I visited a firm that rents out five-inch FPV racing quadcopters for club days and lessons. Its pilots hit gates, land hard and often land upside down. It wants a bare frame for its own motors and electronics, 2,000 a year.

**Size and mass**
- 210 mm between diagonally opposite motors, for 127 mm propellers. These must not touch each other or the frame at full throttle.
- With propellers, battery, action camera and antenna off, it must fit a case compartment of 230 x 180 x 65 mm.
- At most 110 g for the frame, counting every part of it that flies.

**What it must take**
- Motors: 28 mm across, 38 g with propeller, 14 N thrust each. They have M3 holes on a 16 x 19 mm cross and a shaft clip that needs a 6 mm opening.
- Boards: two, 36 mm square with 3 mm corner radii and M3 holes on a 30.5 mm square; 15 mm high together, with their threaded spacers.
- Pilot's camera: either 26 or 19 mm wide, on M2 side screws, tilting from level to 45 degrees. The 19 mm one has a second screw 6 mm from the first, 10 degrees behind upright when level.
- Action camera: on a 12 mm strap, looking up 35 to 45 degrees and pressing with 12 N at full throttle.
- Battery: underside 70 x 35 mm, on a 20 mm strap, shielded from the ground.
- Video transmitter, with a 1/4-36 antenna socket.

All this gear weighs about 0.5 kg.

**Hard use**
- 50 N upwards on the outer end of one arm must leave nothing broken or bent. Upside-down landings need thought too.
- A broken arm must be replaceable with hand tools, without scrapping anything else.
- It flies over wet grass and is put away damp.

The maker is a circuit-board workshop with a small turning section. It keeps no carbon fibre, and no moulds will be made for this job.

---

**1. What the crashes ask of an arm**

Full throttle gives 4 x 14 = 56 N. The harder case is 50 N on an arm's tip, about 24 mm beyond the motor. No joint of the frame is driven; it only holds the buyer's gear in place.

**2. A stretched X, because of the case**

A square X with 210 mm diagonals puts the motors 148.5 mm apart each way. With guards it is 184 mm wide, and the compartment is 180. I set the motors 165 mm apart lengthways and 130 mm across, so the frame measures 205 x 160 mm. The price is that left and right propellers pass only 130 - 127 = 3 mm apart.

**3. Four separate arms of woven glass and epoxy**

- A one-piece X would be scrapped when one arm breaks. Its arms couldn't all follow the weave either, since they cross at 72 degrees and the weave at 90. Separate arms are cut with the warp along them.
- Aluminium arms of the same size would weigh 42 x 2.70/1.85 = 61 g instead of 42 g. That takes the flying frame from 96 to 115 g, over the limit.
- Black FR4 without copper suits the board line. I take handbook values of 415 MPa in bending and 22 GPa.

The arm is 4 mm thick and 10 mm wide, swelling to 11.8 mm round the post's hole, where it is bent most.

- Knock: 50 N x 101.7 mm = 5,090 N mm. The section is (11.8 - 3.2) x 4²/6 = 22.9 mm³, so the stress is 222 MPa.
- Thrust: 14 x 77.7 / 22.9 = 48 MPa.
- The line's usual sheet ends at 3.2 mm. That would give 222 x (4/3.2)² = 347 MPa and nearly double the bending, so 4 mm sheet is ordered in.

A pointed guard reaches 24.5 mm past the motor's axis, so the ground meets it before the 14 mm radius motor.

**4. Keeping 3 mm between propellers**

Each arm has two M3 hub screws 6 mm apart, in 3.2 mm holes through both arm and bottom plate. If a blow beats their grip, the arm can swing by (0.2 + 0.2)/6 x 77.7 = 5.2 mm at the motor, enough to close the gap. Two things resist this:

- The four roots butt against each other at the hub and key one another.
- A 2 mm brace ties each left and right pair of pads from below. Two motor screws clamp each end. A spring pin lines up the slots and holds the brace until the motors go on.

The brace is swept 20 degrees towards the hub, which makes it a springy tie. Its middle is therefore about 16 mm deep, where a swept brace bends most.

**5. The hub and its posts**

A 2 mm bottom plate carries the roots. Four posts on a 39 mm square hold a 1.6 mm top plate 28 mm above the arms. A 36 mm board with 3 mm corners clears the posts by √2 x (1.5 + 3) - 3 - 2.5 = 0.9 mm.

The posts are stiffer than the bottom plate and take much of the arms' bending. I estimate 340 MPa in a post when 50 N strikes one arm from above, and 410 MPa when all four are struck. 6061-T6 yields at about 240 MPa and would stay bent. 7075-T6 yields at about 455 MPa.

**6. Two cameras in one nose**

Plain side plates stand 26.5 mm apart for the wide camera, whose pivot screws clamp its tilt. A loose pair goes into inner slots, 19 mm apart, and has a curved slot for the second screw. Each upright is 0.08 mm taller than its 32 mm gap, so the top screws nip it and it needs no fastener of its own.

**7. The action camera's ramp**

Two cheeks at 40 degrees carry a cross plate with two strap slots. Their lugs pass through the top plate, and a cross standoff between them bears on its underside. Under 12 N the cross plate sees 12 x 22/4 = 66 N mm on 13 x 1.6²/6 = 5.5 mm³, or 12 MPa.

**8. Battery, wires and antenna**

- The battery hangs below. Its strap can pass over the arms' roots, between lock nuts 24 mm apart. The hub screw heads stand 1.65 mm proud, so the pack needs a soft pad.
- A loose 75.5 x 36.5 mm plate shields the pack and is held by the same strap. Two windows in it would save 2 x 300 x 1.6 x 0.00185 = 1.8 g, but could let a sharp stone through, and a pierced pack can catch fire. So it has none.
- Motor wires are taped along the arms. Glass laminate doesn't conduct, so a chafed wire can't short through it.
- The transmitter is tied under the top plate's tail, with its socket in a 6.5 mm hole.

**How it is made**

- Plates: 16 a kit, or 32,000 a year, drilled and routed without moulds. Inside corners are round, and tab slots have reliefs so that square tabs seat. Slots are cut 0.1 mm wider than the sheet as measured.
- Arms: one blank, turned over for the other hand. Only then is the blind pin hole drilled, in a jig.
- Posts and cross standoffs: turned, tapped M3 at both ends and anodised. The cross standoffs, lightly loaded, are 6061-T6.
- Bought: M3 button screws of 8, 12 and 16 mm, M3 lock nuts and 2 x 4 mm spring pins. All are stainless but the 12 mm post screws, which are blackened steel.

**Order of assembly**

1. Lay the arms on the bottom plate and push the roots together.
2. Fit the stack screws from below, then the lock nuts, greased so that stainless doesn't seize on stainless. 16 - 2 - 4 - 4 = 6 mm of thread is left for the boards' spacers.
3. Stand the posts on the arms and screw them from below with thread lock. Grease the screws' heads once they are tight.
4. Press the pins into the braces, and the braces up under the pads.
5. Stand the camera side plates in the nose.
6. Build the ramp, then fix it to the top plate.
7. Lower the top plate and fit its four screws.
8. Pack the battery plate and the narrow camera plates.

To change an arm, take off the battery and the arm's motor, spring the brace down and remove the two hub screws, holding the lock nut with a spanner. The top plate stays on.

**Check against the brief**

- Motor diagonal: met, 210 mm.
- Case: met, 205 x 160 x 55 mm in 230 x 180 x 65 mm.
- Mass: met. I aimed at 80 g; the assembled parts add up to about 88 g, and the battery plate brings it to 96 g, of 110 g allowed.
- Propellers: to be tested. Seen from above, they clear the camera side plates, the nearest part of the cage, by 5.1 mm. They clear each other by 3 mm at rest, an estimated 1.7 mm at full thrust.
- Motor fit: met, with slots for 16 to 19 mm and a 7 mm hole where the clip needs 6 mm. Two screws per motor must be 2 mm longer, to pass the brace.
- 50 N from below: to be tested. The arm's section holds at 222 MPa of 415; I estimate 300 MPa locally at the post's rim. What the posts bear in this case has to be worked out before release.
- Upside-down landings: to be tested. The post's rim may mark the arm, so hub screws need retightening after a crash. The stainless top screws are softer than the post screws, and their hold on the posts' upper ends isn't worked out. That must be done first, and the posts' own 410 MPa worked out more closely, since the estimate is only a tenth under their yield. The test must cover both too.
- Boards: met, with 17.5 mm of height above the lock nuts for a 15 mm stack.
- 19 mm camera: to be tested with the camera. The slot allows 50 degrees of tilt.
- 26 mm camera: to be tested with the camera. There are 16 mm above and below its pivot, and 12 mm back to the boards.
- Action camera: met, 40 degrees (35 to 45 asked) and 12 MPa of 415. One wider than 22 mm rests on the cheeks' edges, 1.6 mm above the cross plate.
- Battery: met. The plate under the pack is solid but for its two strap slots, which the strap runs through. At its side recesses it is 36.5 - 2 x 2 = 32.5 mm wide, and there the strap covers the edges of the 35 mm pack.
- Antenna socket: met, a 6.35 mm thread in a 6.5 mm hole.
- Arm replacement: met, though spares come in two hands.
- Damp: missed in part. Laminate, anodised parts and the stainless screws and nuts stand it, but the four blackened post screws will rust if left wet. A2-70 screws are softer, so the posts' hold in an upside-down landing has to be worked out anew before these too can be stainless, and the model doesn't have them so. Until then the renter must keep their heads greased and replace any that rust.
- Without moulds: met. 2,000 a year: not shown until the maker has added up the hours for 32,000 plates and 12,000 turned parts.

Stiffness is still open. At 14 N / 2.1 mm (estimated) = 6.7 N/mm, a 38 g motor bounces at about 67 Hz, nearer 60 with the arm's own mass. Carbon would be stiffer. The renter must set the flight controller's gyro filter and gains to suit and try them in a hover, since filtering this low delays the controls. If it flies badly, the arms must be of 5 mm sheet, (5/4)³ = 1.95 times as stiff. That adds 42/4 = 10.5 g, for about 107 g, and needs hub screws, motor screws and camera plates to suit.

design.py (build123d, millimetres) builds the pieces and their assembly, and ends with product, the parts list, where each made piece names the folder of its shop programs. Its other words: bodies: what moves as one, the first standing still; joins: how the copies of a body hold; order: each copy with the way it comes from, and how far; beside: lies by the product; carries: the load of its use; yearly: how many are made in a year; spec: the ratings, loads, sizes and flows of such a product; tools: tool points with their payload.

FILE: design.py
"""A 210 mm stretched-X frame kit for a five-inch racing quadcopter; +x is the nose.

The kit is sold bare: motors, propellers, boards, cameras and battery are the buyer's.
"""

import math

from build123d import *


# Stock: every plate is one solid sheet of woven fibre and epoxy, drilled and routed
LAMINATE = "FR4"
ALUMINIUM = "aluminium 6061-T6"  # cross standoffs
POST_ALUMINIUM = "aluminium 7075-T6"  # the posts take most of the arms' bending in a hard landing
ARM_T = 4
PLATE_T = 2  # bottom plate, braces
THIN_T = 1.6  # top plate, camera plates, ramp, battery plate
INSIDE_R = 1.1  # smallest inside corner of a routed window
M3_HOLE, M2_HOLE = 3.2, 2.2

# Tabs and their slots
TAB_PLAY = 0.1  # a slot is so much longer than its tab, and wider than the sheet as measured
DOG_BONE_R, DOG_BONE_ANGLE = 0.55, 20  # reliefs at a slot's corners, which leave its ends and flanks flat
TAB_SHORT = 0.1  # a tab of the ramp is so much shorter than the plate that it enters
NIP = 0.04  # each shoulder stands so far into the plate that it bears on, which the screws spring over it
TAB_LEAD = 0.4  # lead-in at a tab's corners
RELIEF_R = 0.85

# Bought screws, nuts and pins
M3, M3_PITCH = 3, 0.5
BUTTON_D, BUTTON_H, BUTTON_RIM, BUTTON_TOP_D, BUTTON_KEY = 5.7, 1.65, 0.25, 2.6, 2  # ISO 7380 M3
NUT_AF, NUT_H, NUT_COLLAR_D, NUT_ALL_H = 5.5, 2.4, 5.2, 4  # ISO 10511 M3
DECK_SCREW_L = 8
STACK_SCREW_L = 16  # 6 above the lock nut, for the threaded spacers that come with the boards
POST_SCREW_L = 12
PIN_D, PIN_L, PIN_WALL, PIN_LEAD = 2, 4, 0.4, 0.2  # ISO 8752 spring pin, as it sits in its drilled hole

# Layout
MOTOR_X, MOTOR_Y = 165 / 2, 130 / 2  # 127 mm propellers pass each other by 3
STACK = 30.5 / 2  # flight controller standard: M3 on a 30.5 square
POST = 39 / 2  # clears a 36 board with round corners
SPARE_HOLE, SPARE_HOLE_D = (4.8, 9), 2.5  # left empty
CENTRE_HOLE_D = 3.2  # left open where the four roots meet
QUARTERS = [(1, 1), (-1, 1), (-1, -1), (1, -1)]

# Standoffs: length, end diameter, end length, waist diameter
POST_L = 28
RAMP_W = 22
POST_SIZES = (POST_L, 5, 5.5, 4.4)
CROSS_D = 6
CROSS_SIZES = (RAMP_W, CROSS_D, 4.5, 4.6)
WAIST_TAPER, END_CHAMFER = 2.5, 0.2
THREAD_DEPTH, CORE_DEPTH, MOUTH_D, DRILL_ANGLE = 7.5, 9.5, 3.2, 118

# Levels: the frame stands on the heads of its hub screws
Z_BOTTOM = BUTTON_H
Z_ARM = Z_BOTTOM + PLATE_T
Z_POST = Z_ARM + ARM_T
Z_TOP = Z_POST + POST_L
Z_DECK = Z_TOP + THIN_T

# Outlines are corners (x, y, radius); with ABOUT, the round is centred on x, y.
ABOUT = "about"

# Arm: x runs outward from the motor's axis; the brace is on the -y side
ARM_W = 10
ARM_L = math.hypot(MOTOR_X - POST, MOTOR_Y - POST)
ARM_ANGLE = math.degrees(math.atan2(MOTOR_Y - POST, MOTOR_X - POST))
PAD_HALF = [(28.2, 0, 2), (11.5, 6.2, 6), (6.8, 12, 2), (-1.5, 8.4, 3), (-6, 11.8, 1.8), (-15, ARM_W / 2, 14)]
GUARD_WINDOW_HALF = [(18, 0, INSIDE_R), (7.8, 3.9, INSIDE_R)]
SHAFT_HOLE_D = 7
MOTOR_PCD = (16, 19)  # motor standard for 22 mm stators: M3 on a 16 x 19 cross
MOTOR_SLOT_R = sum(MOTOR_PCD) / 4
MOTOR_SLOT_RUN = (MOTOR_PCD[1] - MOTOR_PCD[0]) / 2
ROOT_SIDE = ARM_W / math.sqrt(2)  # the root runs along the hub's diagonal
# About the hub's centre. The four roots are pushed together before their screws are tightened, and key each other
ROOT = [(9.5, 9.5 + ROOT_SIDE, 8), (0, 11.5, 0.5), (0, 0, 0), (ROOT_SIDE, 0, 1)]
KNEE_R = 20
KNEE_W, KNEE_RUN = 12, 11  # over the bottom plate the arm swells round the post's hole, where it is bent most
# A pin in the pad's underside locates the brace, so that the slots of both line up for the motor's screws
PAD_PIN = (0, -6.2)
PIN_HOLE_DEPTH = PIN_L - PLATE_T + 0.2

# Brace: about the point midway between its two motors
BRACE_W, BRACE_SWEEP, BRACE_CROTCH = 4, 20, -9.3
BRACE_SLOPE = math.tan(math.radians(BRACE_SWEEP))
BRACE_INNER = BRACE_CROTCH - BRACE_W / math.cos(math.radians(BRACE_SWEEP))
BRACE_HALF = [
    (BRACE_CROTCH, 0, 40),
    (BRACE_CROTCH + 61 * BRACE_SLOPE, 61, 4),
    (11.8, 67, 3),  # under the pad
    (5, 67.5, 0),
    (-4.8, 60, 2),
    (-5.5, 52.6, 2),
    (BRACE_INNER + 48 * BRACE_SLOPE, 48, 5),
    (BRACE_INNER + 6.5 * BRACE_SLOPE, 6.5, 13),
    (-23.5, 0, 0.8),
]
APEX_WINDOW_HALF = [(-11.4, 3.4, INSIDE_R), (-17.6, 0, INSIDE_R)]
BRACE_EYE, BRACE_EYE_D = (4.8, 53.8), 4
BRACE_SLOT_ANGLES = (ARM_ANGLE - 45, ARM_ANGLE - 135)  # the two motor slots that it shares with each pad

# Camera plates: about the pivot; x is up and y is rearward when they stand in the nose
CAMERA_Z = (Z_ARM + Z_TOP) / 2
CAMERA_SHOULDER = Z_TOP - CAMERA_Z + NIP
CAMERA_BACK, CAMERA_TAB, CAMERA_TAB_L = 7.7, 4.2, 1.9

# The broad, plain side plates that are fitted, for a 26 mm camera with one screw a side
CAMERA_X, CAMERA_W = 30.2, 26.5  # camera standard: a 26 mm body, with room to slide it in
SIDE_FRONT = -3.5
FOOT_BACK, FOOT_TAB = 6.2, 5.5  # the foot stands clear of the arm
SIDE_BACK_EDGE = [(15, CAMERA_BACK, 3), (11, 10, 8), (1, 10, 10), (-6, FOOT_BACK, 10)]
SIDE_FRONT_EDGE = [(-5.5, SIDE_FRONT, 8), (0, -5.9, 5), (5.5, SIDE_FRONT, 8)]
CAMERA_Y = (CAMERA_W + THIN_T) / 2
HEAD_SLOT = (CAMERA_X - CAMERA_BACK + CAMERA_TAB / 2, CAMERA_Y)
FOOT_SLOT = (CAMERA_X - FOOT_BACK + FOOT_TAB / 2, CAMERA_Y)

# The narrow loose pair, which takes their place for a 19 mm camera with a second, locking screw
MICRO_CAMERA_W = 19  # camera standard: a 19 mm body
MICRO_SLOT = (29, (MICRO_CAMERA_W + THIN_T) / 2)  # an inner pair of slots in the nose: either camera looks the way of the ramp
CAMERA_FRONT = -2.3
TILT_R, TILT_FROM, TILT_RANGE = 6, 10, 50
CAMERA_BACK_EDGE = [(14.5, CAMERA_BACK, 3), (8, 4.8, 7), (3, 8.8, 2.6), (-3, 5, 8), (-12.5, CAMERA_BACK, 10)]
CAMERA_FRONT_EDGE = [(-4.5, CAMERA_FRONT, 5), (0, -4.8, 3.5), (4.5, CAMERA_FRONT, 5)]

BOTTOM_EAR_R = 5.3
BOTTOM_HALF = [
    (33.8, 0, 30), (35.8, 10.5, 10), (33.8, 16.6, 4), (27.5, 18.3, 2),
    (POST, POST, BOTTOM_EAR_R, ABOUT), (9.5, 17.3, 6), (0, 13, 5), (-9.5, 17.3, 6),
    (-POST, POST, BOTTOM_EAR_R, ABOUT), (-27.2, 17, 4), (-36.3, 6.3, 4),
]
BOTTOM_WINDOWS = [
    [(17.5, 2.8), (32.5, 2.8), (22.5, 11), (20.3, 11), (17.5, 7.5)],
    [(-16.5, 2.8), (-32.5, 2.8), (-24.5, 11), (-20.3, 11), (-16.5, 6.5)],
]

# Top plate
TOP_EAR_R, TOP_WAIST = 3.7, 14.5
TOP_HALF = [
    (31, 7.6, 7), (43, 11.2, 2.2), (25, 17.2, 6), (POST, POST, TOP_EAR_R, ABOUT), (10.5, TOP_WAIST, 6),
    (-9.5, TOP_WAIST, 6), (-POST, POST, TOP_EAR_R, ABOUT), (-28, 9.6, 9), (-42.3, 9.6, 4),
]
SMA_X, SMA_D = -35.2, 6.5  # SMA antenna socket, 1/4-36
SMA_TIE_Y, SMA_TIE_L, TIE_W = 5.9, 5, 2
TOP_WINDOWS = [(-21.3, 14, 6.4), (-1, 17.5, 11)]  # x, length, width
NOSE_WINDOW_HALF = [(26.5, 12.5, 2), (16.3, 0, 2)]
STRAP_X, STRAP_Y, STRAP_L = -13.5, 11.2, 10
TAIL_TIE_X, TAIL_TIE_Y, TAIL_TIE_L = -23.5, 10.3, 4.5  # a tie round the video transmitter

# Ramp for an action camera: x as in the frame, y up from the top plate
RAMP_ANGLE, RAMP_L, RAMP_TAB = 40, 17, 8
RAMP_TOP, RAMP_BOSS_R = (17, 14.5), 3.5
RAMP_DOWN, RAMP_PROUD = 11.7, 1.1  # the ramp plate's middle, along and across the slope from the standoff
RAMP_SLOT_PITCH, RAMP_SLOT_L = 8, 13.5
CHEEK_Y = (RAMP_W + THIN_T) / 2
CHEEK_WINDOW = [(5, 2.5, INSIDE_R), (17, 2.5, 1.5), (17, 12.4, 1.5)]
CHEEK_TAB_X, CHEEK_TAB = 1, 4
LUG_X, LUG_W = 11.5, 7  # the lower cross standoff joins the lugs and bears under the top plate
LUG_DROP = THIN_T + CROSS_D / 2
CHEEK_HOLE = 3.4  # lets that standoff be pushed up against the top plate before it is tightened

# Battery plate
BATTERY_L, BATTERY_W, BATTERY_R, BATTERY_RECESS = 75.5, 36.5, 2.5, 2
END_RECESS_W, SIDE_RECESS_L = 14, 20
BATTERY_STRAP_Y, BATTERY_STRAP_L, BATTERY_STRAP_W = 12.6, 22.5, 3.2  # for a 20 mm strap

# The loose plates of the kit: x, y, angle
BATTERY_LIES = (0.4, -68.3, -1)
SPARES_LIE = [(-37, -109, -6.5), (31.2, -111, 2.5)]


def turned(x, y, angle, about=(0, 0)):
    """The point x, y of a frame that lies at about and is turned by angle."""
    c, s = math.cos(math.radians(angle)), math.sin(math.radians(angle))
    return about[0] + c * x - s * y, about[1] + s * x + c * y


def on_arm(x, y):
    """A point of the hub in the coordinates of the front left arm."""
    return turned(x - MOTOR_X, y - MOTOR_Y, -ARM_ANGLE)


def other_side(half):
    """The corners that mirror these about the x axis, in the order that goes on round."""
    return [(x, -y, *rest) for x, y, *rest in reversed(half) if y]


def both_sides(half):
    return half + other_side(half)


def tangents_meet(before, centre, radius, after):
    """Where the edges from two corners meet if they touch a circle between them (anticlockwise)."""
    normals = []
    for corner, side in ((before, 1), (after, -1)):
        away = Vector(*corner[:2]) - centre
        normals.append(away.normalized().rotate(Axis.Z, side * math.degrees(math.acos(radius / away.length))))
    return centre + (normals[0] + normals[1]) * (radius / (1 + normals[0].dot(normals[1])))


def outline(corners):
    """A sketch through the corners, each rounded to its radius."""
    points = [
        tangents_meet(corners[k - 1], Vector(x, y), r, corners[(k + 1) % len(corners)]) if about else Vector(x, y)
        for k, (x, y, r, *about) in enumerate(corners)
    ]
    with BuildSketch(mode=Mode.PRIVATE) as shape:
        with BuildLine():
            Polyline(*points, close=True)
        make_face()
        for point, corner in zip(points, corners):
            if corner[2]:
                fillet(shape.vertices().sort_by_distance(point)[0], corner[2])
    return shape.sketch


def tab_slot(tab):
    """The slot for a tab of that length, along x."""
    length, width = tab + TAB_PLAY, THIN_T + TAB_PLAY
    inset_x, inset_y = turned(DOG_BONE_R, 0, DOG_BONE_ANGLE)
    with BuildSketch(mode=Mode.PRIVATE) as slot:
        Rectangle(length, width)
        with GridLocations(length - 2 * inset_x, width - 2 * inset_y, 2, 2):
            Circle(DOG_BONE_R)
    return slot.sketch


def drill_point(d):
    """The length of the cone at the end of a drilled hole."""
    return d / 2 / math.tan(math.radians(DRILL_ANGLE / 2))


def make_arm():
    """The front left and the rear right arm, solid from root to guard."""
    knee = KNEE_W / 2 * math.tan(math.radians(45 - ARM_ANGLE) / 2)
    root = [(*on_arm(x, y), r) for x, y, r in ROOT]
    half = [*PAD_HALF, (KNEE_RUN - ARM_L, ARM_W / 2, KNEE_R)]
    edge = outline([*half, (-ARM_L - knee, KNEE_W / 2, KNEE_R), *root, (-ARM_L + knee, -KNEE_W / 2, KNEE_R), *other_side(half)])
    window = outline(both_sides(GUARD_WINDOW_HALF))
    with BuildPart() as arm:
        with BuildSketch():
            add(edge)
            add(window, mode=Mode.SUBTRACT)
            Circle(SHAFT_HOLE_D / 2, mode=Mode.SUBTRACT)
            with PolarLocations(MOTOR_SLOT_R, 4, start_angle=45):
                SlotCenterToCenter(MOTOR_SLOT_RUN, M3_HOLE, mode=Mode.SUBTRACT)
        extrude(amount=ARM_T)
        with Locations(on_arm(POST, POST), on_arm(STACK, STACK)):
            Hole(M3_HOLE / 2)
        with Locations(on_arm(*SPARE_HOLE)):
            Hole(SPARE_HOLE_D / 2)
        with Locations(on_arm(0, 0)):
            Hole(CENTRE_HOLE_D / 2)
        with BuildSketch(Plane.XZ.offset(-PAD_PIN[1])):
            point = PIN_HOLE_DEPTH + drill_point(PIN_D)
            Polygon((0, 0), (PIN_D / 2, 0), (PIN_D / 2, PIN_HOLE_DEPTH), (0, point), align=None)
        revolve(axis=Axis((*PAD_PIN, 0), (0, 0, 1)), mode=Mode.SUBTRACT)
    return arm.part


def make_mirrored_arm():
    """The front right and the rear left arm."""
    other_hand = make_arm()
    with BuildPart() as arm:
        add(other_hand)
        mirror(about=Plane.XZ, mode=Mode.REPLACE)
    return arm.part


def make_brace():
    """Ties two motor pads together from below; in flight two motor screws clamp each end."""
    edge = outline(both_sides(BRACE_HALF))
    window = outline(both_sides(APEX_WINDOW_HALF))
    motor = (0, MOTOR_Y)
    holes = [(BRACE_EYE, BRACE_EYE_D), (motor, SHAFT_HOLE_D), (turned(*PAD_PIN, ARM_ANGLE, motor), PIN_D)]
    with BuildPart() as brace:
        with BuildSketch():
            add(edge)
            add(window, mode=Mode.SUBTRACT)
            for side in (1, -1):
                for angle in BRACE_SLOT_ANGLES:
                    x, y = turned(MOTOR_SLOT_R, 0, angle, motor)
                    with Locations((x, side * y)):
                        SlotCenterToCenter(MOTOR_SLOT_RUN, M3_HOLE, rotation=side * angle, mode=Mode.SUBTRACT)
        extrude(amount=PLATE_T)
        for (x, y), d in holes:
            with Locations((x, y), (x, -y)):
                Hole(d / 2)
    return brace.part


def make_bottom_plate():
    """Carries the arms' roots; its nose takes either pair of camera plates."""
    edge = outline(both_sides(BOTTOM_HALF))
    windows = [outline([(x, side * y, INSIDE_R) for x, y in window]) for window in BOTTOM_WINDOWS for side in (1, -1)]
    slot_pairs = [(*FOOT_SLOT, tab_slot(FOOT_TAB)), (*MICRO_SLOT, tab_slot(CAMERA_TAB))]
    with BuildPart() as plate:
        with BuildSketch():
            add(edge)
            add(windows, mode=Mode.SUBTRACT)
            for x, y, slot in slot_pairs:
                with Locations((x, y), (x, -y)):
                    add(slot, mode=Mode.SUBTRACT)
        extrude(amount=PLATE_T)
        for (x, y), d in (((POST, POST), M3_HOLE), ((STACK, STACK), M3_HOLE), (SPARE_HOLE, SPARE_HOLE_D)):
            with GridLocations(2 * x, 2 * y, 2, 2):
                Hole(d / 2)
    return plate.part


def make_top_plate():
    """Roof of the stack, with horns over the camera and a tail for the antenna."""
    edge = outline(both_sides(TOP_HALF))
    window = outline(both_sides(NOSE_WINDOW_HALF))
    slot_pairs = [
        (SMA_X, SMA_TIE_Y, SlotOverall(SMA_TIE_L, TIE_W)),
        (STRAP_X, STRAP_Y, SlotOverall(STRAP_L, TIE_W)),
        (TAIL_TIE_X, TAIL_TIE_Y, SlotOverall(TAIL_TIE_L, TIE_W)),
        (*HEAD_SLOT, tab_slot(CAMERA_TAB)),
        (*MICRO_SLOT, tab_slot(CAMERA_TAB)),
        (CHEEK_TAB_X, CHEEK_Y, tab_slot(CHEEK_TAB)),
        (LUG_X, CHEEK_Y, tab_slot(LUG_W)),
    ]
    with BuildPart() as plate:
        with BuildSketch():
            add(edge)
            add(window, mode=Mode.SUBTRACT)
            for x, length, width in TOP_WINDOWS:
                with Locations((x, 0)):
                    SlotOverall(length, width, mode=Mode.SUBTRACT)
            for x, y, slot in slot_pairs:
                with Locations((x, y), (x, -y)):
                    add(slot, mode=Mode.SUBTRACT)
        extrude(amount=THIN_T)
        with GridLocations(2 * POST, 2 * POST, 2, 2):
            Hole(M3_HOLE / 2)
        with Locations((SMA_X, 0)):
            Hole(SMA_D / 2)
    return plate.part


def tabbed_upright(front, back_edge, front_edge, foot=(CAMERA_BACK, CAMERA_TAB)):
    """The outline of a plate that is nipped between bottom and top plate, with a tab in each; foot: the lower tab's back and length."""
    ends, reliefs = [], []
    for way, (back, tab) in ((1, (CAMERA_BACK, CAMERA_TAB)), (-1, foot)):
        shoulder, tip = way * CAMERA_SHOULDER, way * (CAMERA_SHOULDER + CAMERA_TAB_L)
        ends.append([(shoulder, front, TAB_LEAD), (shoulder, back - tab, 0), (tip, back - tab, TAB_LEAD), (tip, back, TAB_LEAD)])
        reliefs.append((shoulder, back - tab - RELIEF_R))
    edge = outline([*ends[0], *back_edge, *reversed(ends[1]), *front_edge])
    with BuildSketch(mode=Mode.PRIVATE) as upright:
        add(edge)
        with Locations(*reliefs):
            Circle(RELIEF_R, mode=Mode.SUBTRACT)
    return upright.sketch


def make_camera_side_plate():
    """Shields the camera's flank; the camera pivots in the hole, and its screw clamps the tilt."""
    edge = tabbed_upright(SIDE_FRONT, SIDE_BACK_EDGE, SIDE_FRONT_EDGE, foot=(FOOT_BACK, FOOT_TAB))
    with BuildPart() as plate:
        with BuildSketch():
            add(edge)
        extrude(amount=THIN_T)
        Hole(M2_HOLE / 2)
    return plate.part


def make_camera_plate():
    """A 19 mm camera pivots in the hole and is locked in the slot."""
    edge = tabbed_upright(CAMERA_FRONT, CAMERA_BACK_EDGE, CAMERA_FRONT_EDGE)
    with BuildPart() as plate:
        with BuildSketch():
            add(edge)
            with BuildLine(mode=Mode.PRIVATE):
                tilt = CenterArc((0, 0), TILT_R, TILT_FROM, TILT_RANGE)
            SlotArc(tilt, M2_HOLE, mode=Mode.SUBTRACT)
        extrude(amount=THIN_T)
        Hole(M2_HOLE / 2)
    return plate.part


def make_ramp_cheek():
    """Side of the ramp; a tab and a lug go down through the top plate."""
    slope = math.radians(RAMP_ANGLE)
    toe = RAMP_TOP[0] - RAMP_TOP[1] / math.tan(slope) - RAMP_BOSS_R / math.sin(slope)
    tab_rear, tab_front, tab_tip = CHEEK_TAB_X - CHEEK_TAB / 2, CHEEK_TAB_X + CHEEK_TAB / 2, TAB_SHORT - THIN_T
    lug_rear, lug_front = LUG_X - LUG_W / 2, LUG_X + LUG_W / 2
    edge = outline([
        (toe, 0, TAB_LEAD),
        (tab_rear, 0, 0), (tab_rear, tab_tip, TAB_LEAD), (tab_front, tab_tip, TAB_LEAD), (tab_front, 0, 0),
        (lug_rear, 0, 0), (lug_rear, -LUG_DROP, 0), (lug_front, -LUG_DROP, 0), (lug_front, 0, 0),
        (RAMP_TOP[0] + RAMP_BOSS_R, 0, TAB_LEAD), (*RAMP_TOP, RAMP_BOSS_R, ABOUT),
    ])
    window, slot = outline(CHEEK_WINDOW), tab_slot(RAMP_TAB)
    with BuildPart() as cheek:
        with BuildSketch():
            add(edge)
            add(window, mode=Mode.SUBTRACT)
            with Locations((LUG_X, -LUG_DROP)):
                Circle(LUG_W / 2)
            with Locations(*[(x, 0) for x in (tab_rear - RELIEF_R, tab_front + RELIEF_R, lug_rear - RELIEF_R, lug_front + RELIEF_R)]):
                Circle(RELIEF_R, mode=Mode.SUBTRACT)
            with Locations(turned(-RAMP_DOWN, RAMP_PROUD, RAMP_ANGLE, RAMP_TOP)):
                add(slot, rotation=RAMP_ANGLE, mode=Mode.SUBTRACT)
        extrude(amount=THIN_T)
        with Locations(RAMP_TOP, (LUG_X, -LUG_DROP)):
            Hole(CHEEK_HOLE / 2)
    return cheek.part


def make_ramp_plate():
    """Seat of the action camera, nipped between the cheeks, with two slots for its strap."""
    width = RAMP_W + 2 * NIP
    with BuildPart() as plate:
        with BuildSketch():
            RectangleRounded(RAMP_L, width, TAB_LEAD)
            RectangleRounded(RAMP_TAB, width + 2 * (THIN_T - TAB_SHORT), TAB_LEAD)
            with GridLocations(RAMP_TAB + 2 * RELIEF_R, width, 2, 2):
                Circle(RELIEF_R, mode=Mode.SUBTRACT)
            with GridLocations(RAMP_SLOT_PITCH, 0, 2, 1):
                SlotOverall(RAMP_SLOT_L, TIE_W, rotation=90, mode=Mode.SUBTRACT)
        extrude(amount=THIN_T)
    return plate.part


def make_battery_plate():
    """Guards the battery from below; the strap runs through its two slots."""
    x, y, step = BATTERY_L / 2, BATTERY_W / 2, BATTERY_RECESS
    quarter = [
        (x - step, END_RECESS_W / 2, INSIDE_R), (x, END_RECESS_W / 2 + step / 2, 1), (x, y, BATTERY_R),
        (SIDE_RECESS_L / 2 + step, y, 1.5), (SIDE_RECESS_L / 2, y - step, 1.5),
    ]
    edge = outline(both_sides(quarter + [(-u, v, r) for u, v, r in reversed(quarter)]))
    with BuildPart() as plate:
        with BuildSketch():
            add(edge)
            with GridLocations(0, 2 * BATTERY_STRAP_Y, 1, 2):
                SlotOverall(BATTERY_STRAP_L, BATTERY_STRAP_W, mode=Mode.SUBTRACT)
        extrude(amount=THIN_T)
    return plate.part


def standoff(length, end_d, end_l, waist_d):
    """A waisted standoff along z from 0, tapped M3 at both ends."""
    core_r = (M3 - M3_PITCH) / 2
    point = CORE_DEPTH + drill_point(2 * core_r)
    end = [
        (0, point), (core_r, CORE_DEPTH), (core_r, THREAD_DEPTH), (M3 / 2, THREAD_DEPTH), (M3 / 2, (MOUTH_D - M3) / 2), (MOUTH_D / 2, 0),
        (end_d / 2 - END_CHAMFER, 0), (end_d / 2, END_CHAMFER), (end_d / 2, end_l), (waist_d / 2, end_l + WAIST_TAPER),
    ]
    with BuildPart() as part:
        with BuildSketch(Plane.XZ):
            Polygon(*end, *[(r, length - z) for r, z in reversed(end)], align=None)
        revolve(axis=Axis.Z)
    return part.part


def make_post():
    return standoff(*POST_SIZES)


def make_cross_standoff():
    return standoff(*CROSS_SIZES)


def make_button_screw(length):
    """ISO 7380 M3."""
    tip = 0.35
    with BuildPart() as screw:
        with BuildSketch(Plane.XZ):
            with BuildLine():
                Polyline((BUTTON_TOP_D / 2, BUTTON_H), (0, BUTTON_H), (0, -length), (M3 / 2 - tip, -length), (M3 / 2, tip - length),
                         (M3 / 2, 0), (BUTTON_D / 2, 0), (BUTTON_D / 2, BUTTON_RIM))
                RadiusArc((BUTTON_D / 2, BUTTON_RIM), (BUTTON_TOP_D / 2, BUTTON_H), -M3)
            make_face()
        revolve(axis=Axis.Z)
        with BuildSketch(Plane.XY.offset(BUTTON_H)):
            RegularPolygon(BUTTON_KEY / 2, 6, major_radius=False)
        extrude(amount=-0.7 * BUTTON_H, mode=Mode.SUBTRACT)
    return screw.part


def make_lock_nut():
    """ISO 10511 M3."""
    with BuildPart() as nut:
        with BuildSketch():
            RegularPolygon(NUT_AF / 2, 6, major_radius=False)
        extrude(amount=NUT_H)
        Cylinder(NUT_COLLAR_D / 2, NUT_ALL_H, align=(Align.CENTER, Align.CENTER, Align.MIN))
        fillet(nut.edges().sort_by(Axis.Z)[-1], 0.5)
        Hole(M3 / 2)
    return nut.part


def make_brace_pin():
    """ISO 8752, along z from 0; its slit is closed."""
    with BuildPart() as pin:
        Cylinder(PIN_D / 2, PIN_L, align=(Align.CENTER, Align.CENTER, Align.MIN))
        chamfer(pin.edges().filter_by(GeomType.CIRCLE), PIN_LEAD)
        Hole(PIN_D / 2 - PIN_WALL)
    return pin.part


def lying(x, y, angle):
    return Location((x, y, 0), (0, 0, angle))


def pad(sx, sy):
    """The place of the arm in that quarter."""
    return Location((sx * MOTOR_X, sy * MOTOR_Y, Z_ARM), (0, 0, sx * sy * ARM_ANGLE + (180 if sx < 0 else 0)))


def copies(name, count):
    return [f"{name}-{k + 1}" for k in range(count)]


if __name__ == "__main__":
    arm, mirrored_arm, brace, post, cross = make_arm(), make_mirrored_arm(), make_brace(), make_post(), make_cross_standoff()
    side_plate, camera_plate, cheek, lock_nut, pin = make_camera_side_plate(), make_camera_plate(), make_ramp_cheek(), make_lock_nut(), make_brace_pin()
    deck_screw, post_screw, stack_screw = map(make_button_screw, (DECK_SCREW_L, POST_SCREW_L, STACK_SCREW_L))
    ramp_x, ramp_h = turned(-RAMP_DOWN, RAMP_PROUD - THIN_T / 2, RAMP_ANGLE, RAMP_TOP)
    cross_axes = [(RAMP_TOP[0], Z_DECK + RAMP_TOP[1]), (LUG_X, Z_DECK - LUG_DROP)]
    pin_x, pin_y = turned(*PAD_PIN, ARM_ANGLE, (MOTOR_X, MOTOR_Y))
    UPRIGHT, HEAD_DOWN = (90, 0, 0), (180, 0, 0)
    assembly = Compound(children=[
        Location((0, 0, Z_BOTTOM)) * make_bottom_plate(),  # Bottom plate-1
        *[pad(s, s) * arm for s in (1, -1)],  # Arm
        *[pad(s, -s) * mirrored_arm for s in (1, -1)],  # Mirrored arm
        *[Location((s * MOTOR_X, 0, Z_BOTTOM), (0, 0, 90 - 90 * s)) * brace for s in (1, -1)],  # Brace
        *[Location((sx * pin_x, sy * pin_y, Z_BOTTOM)) * pin for sx, sy in QUARTERS],  # Brace pin
        *[Location((sx * STACK, sy * STACK, Z_BOTTOM), HEAD_DOWN) * stack_screw for sx, sy in QUARTERS],  # Stack screw
        *[Location((sx * STACK, sy * STACK, Z_POST), (0, 0, sx * sy * 15)) * lock_nut for sx, sy in QUARTERS],  # Lock nut
        *[Location((sx * POST, sy * POST, Z_POST)) * post for sx, sy in QUARTERS],  # Post
        *[Location((sx * POST, sy * POST, Z_BOTTOM), HEAD_DOWN) * post_screw for sx, sy in QUARTERS],  # Post screw, thread lock
        *[Location((CAMERA_X, s * CAMERA_Y + THIN_T / 2, CAMERA_Z), (90, 0, 90)) * side_plate for s in (1, -1)],  # Camera side plate
        Location((0, 0, Z_TOP)) * make_top_plate(),  # Top plate-1
        *[Location((sx * POST, sy * POST, Z_DECK)) * deck_screw for sx, sy in QUARTERS],  # Top screw, thread lock
        *[Location((0, s * CHEEK_Y + THIN_T / 2, Z_DECK), UPRIGHT) * cheek for s in (1, -1)],  # Ramp cheek
        Location((ramp_x, 0, Z_DECK + ramp_h), (0, -RAMP_ANGLE, 0)) * make_ramp_plate(),  # Ramp plate-1
        *[Location((x, RAMP_W / 2, z), UPRIGHT) * cross for x, z in cross_axes],  # Cross standoff
        *[Location((x, s * (RAMP_W / 2 + THIN_T), z), (-90 * s, 0, 0)) * deck_screw for x, z in cross_axes for s in (1, -1)],  # Ramp screw, thread lock
        lying(*BATTERY_LIES) * make_battery_plate(),  # Battery plate-1
        *[lying(*place) * camera_plate for place in SPARES_LIE],  # Camera plate
    ])

GREY, RED, BLACK = "#4a4850 plastic", "#d0203c anodised aluminium", "blackened steel"
THRUST = 14  # newtons, of a 22 mm motor with a five-inch propeller
KNOCK, KNOCK_X = 50, 24  # newtons on a guard in a hard landing, and how far beyond the motor
ARMS = {"Arm-1": (1, 1), "Arm-2": (-1, -1), "Mirrored arm-1": (1, -1), "Mirrored arm-2": (-1, 1)}
PLATES = ("Arm", "Mirrored arm", "Brace", "Bottom plate", "Top plate", "Camera side plate", "Camera plate", "Ramp cheek", "Ramp plate", "Battery plate")
PINNED = [("Arm-1", "Brace-1"), ("Mirrored arm-2", "Brace-2"), ("Arm-2", "Brace-2"), ("Mirrored arm-1", "Brace-1")]  # by quarters
LOOSE = ["Battery plate-1", *copies("Camera plate", 2)]
GEAR_KG = 0.5  # the buyer's motors, boards, cameras and battery
UP, DOWN, LEFT, RIGHT = [0, 0, 1], [0, 0, -1], [0, 1, 0], [0, -1, 0]

product = {
    "name": "210 mm racing quadcopter frame kit",
    "yearly": 2000,
    "pieces": {
        **{name: {"folder": name.lower().replace(" ", "_"), "material": LAMINATE, "finish": GREY} for name in PLATES},
        "Post": {"folder": "post", "material": POST_ALUMINIUM, "finish": RED},
        "Cross standoff": {"folder": "cross_standoff", "material": ALUMINIUM, "finish": RED},
        "Top screw, thread lock": {"bought": f"ISO7380 M3x{DECK_SCREW_L}", "finish": "stainless steel"},
        "Ramp screw, thread lock": {"bought": f"ISO7380 M3x{DECK_SCREW_L}", "finish": "stainless steel"},
        "Post screw, thread lock": {"bought": f"ISO7380 M3x{POST_SCREW_L}", "finish": BLACK},
        "Stack screw": {"bought": f"ISO7380 M3x{STACK_SCREW_L}", "finish": "stainless steel"},
        "Brace pin": {"bought": f"spring pin ISO 8752 {PIN_D}x{PIN_L}", "material": "stainless spring steel 301", "finish": "stainless steel"},
        "Lock nut": {"bought": "ISO10511 M3", "finish": "stainless steel"},
    },
    "bodies": {"frame": []},  # the bare frame has no axis: it only locates those of the buyer's motors and camera
    "joins": [[pin, plate, "press"] for pin, plates in zip(copies("Brace pin", 4), PINNED) for plate in plates],
    "tools": [{"on": "Bottom plate-1", "at": [0, 0, Z_BOTTOM], "payload_kg": GEAR_KG}],
    "carries": [{"on": ["Bottom plate-1"], "newtons": 4 * THRUST}, {"on": ["Ramp plate-1"], "newtons": 12}],  # gear and action camera at full thrust
    "beside": LOOSE,
    "order": [
        {"put": ["Bottom plate-1"]},
        *[{"put": [name], "from": UP, "travel": 10} for name in ARMS],
        {"put": copies("Stack screw", 4), "from": DOWN, "travel": 20},
        {"put": copies("Lock nut", 4), "from": UP, "travel": 15},
        {"put": copies("Post", 4), "from": UP, "travel": 15},
        {"put": copies("Post screw, thread lock", 4), "from": DOWN, "travel": 15},
        {"group": "front brace", "steps": [{"put": ["Brace-1"]}, {"put": ["Brace pin-1", "Brace pin-4"], "from": UP, "travel": 10}]},
        {"group": "rear brace", "steps": [{"put": ["Brace-2"]}, {"put": ["Brace pin-2", "Brace pin-3"], "from": UP, "travel": 10}]},
        *[{"put": [group], "from": DOWN, "travel": 10} for group in ("@front brace", "@rear brace")],
        {"put": copies("Camera side plate", 2), "from": UP, "travel": 40},
        {"group": "ramp", "steps": [
            {"put": ["Ramp cheek-1"]},
            {"put": ["Cross standoff-1"], "from": RIGHT, "travel": 10},
            {"put": ["Ramp screw, thread lock-1"], "from": LEFT, "travel": 12},
            {"put": ["Ramp plate-1"], "from": RIGHT, "travel": 30},
            {"put": ["Ramp cheek-2"], "from": RIGHT, "travel": 10},
            {"put": ["Ramp screw, thread lock-2"], "from": RIGHT, "travel": 12},
        ]},
        {"group": "deck", "steps": [
            {"put": ["Top plate-1"]},
            {"put": ["@ramp"], "from": UP, "travel": 15},
            {"put": ["Cross standoff-2"], "from": DOWN, "travel": 12},
            {"put": ["Ramp screw, thread lock-3"], "from": LEFT, "travel": 20},
            {"put": ["Ramp screw, thread lock-4"], "from": RIGHT, "travel": 20},
        ]},
        {"put": ["@deck"], "from": UP, "travel": 15},
        {"put": copies("Top screw, thread lock", 4), "from": UP, "travel": 30},
        {"put": LOOSE, "from": UP, "travel": 10},
    ],
    "spec": {
        "grams": 96,
        "mates": [["Bottom plate-1", f"holes {2 * STACK}"]],
        "loads": [
            *[{"on": name, "newtons": THRUST, "way": UP, "at": [sx * MOTOR_X, sy * MOTOR_Y, Z_POST]} for name, (sx, sy) in ARMS.items()],
            {"on": "Arm-1", "newtons": KNOCK, "way": UP, "at": [*turned(KNOCK_X, 0, ARM_ANGLE, (MOTOR_X, MOTOR_Y)), Z_ARM]},
        ],
    },
}
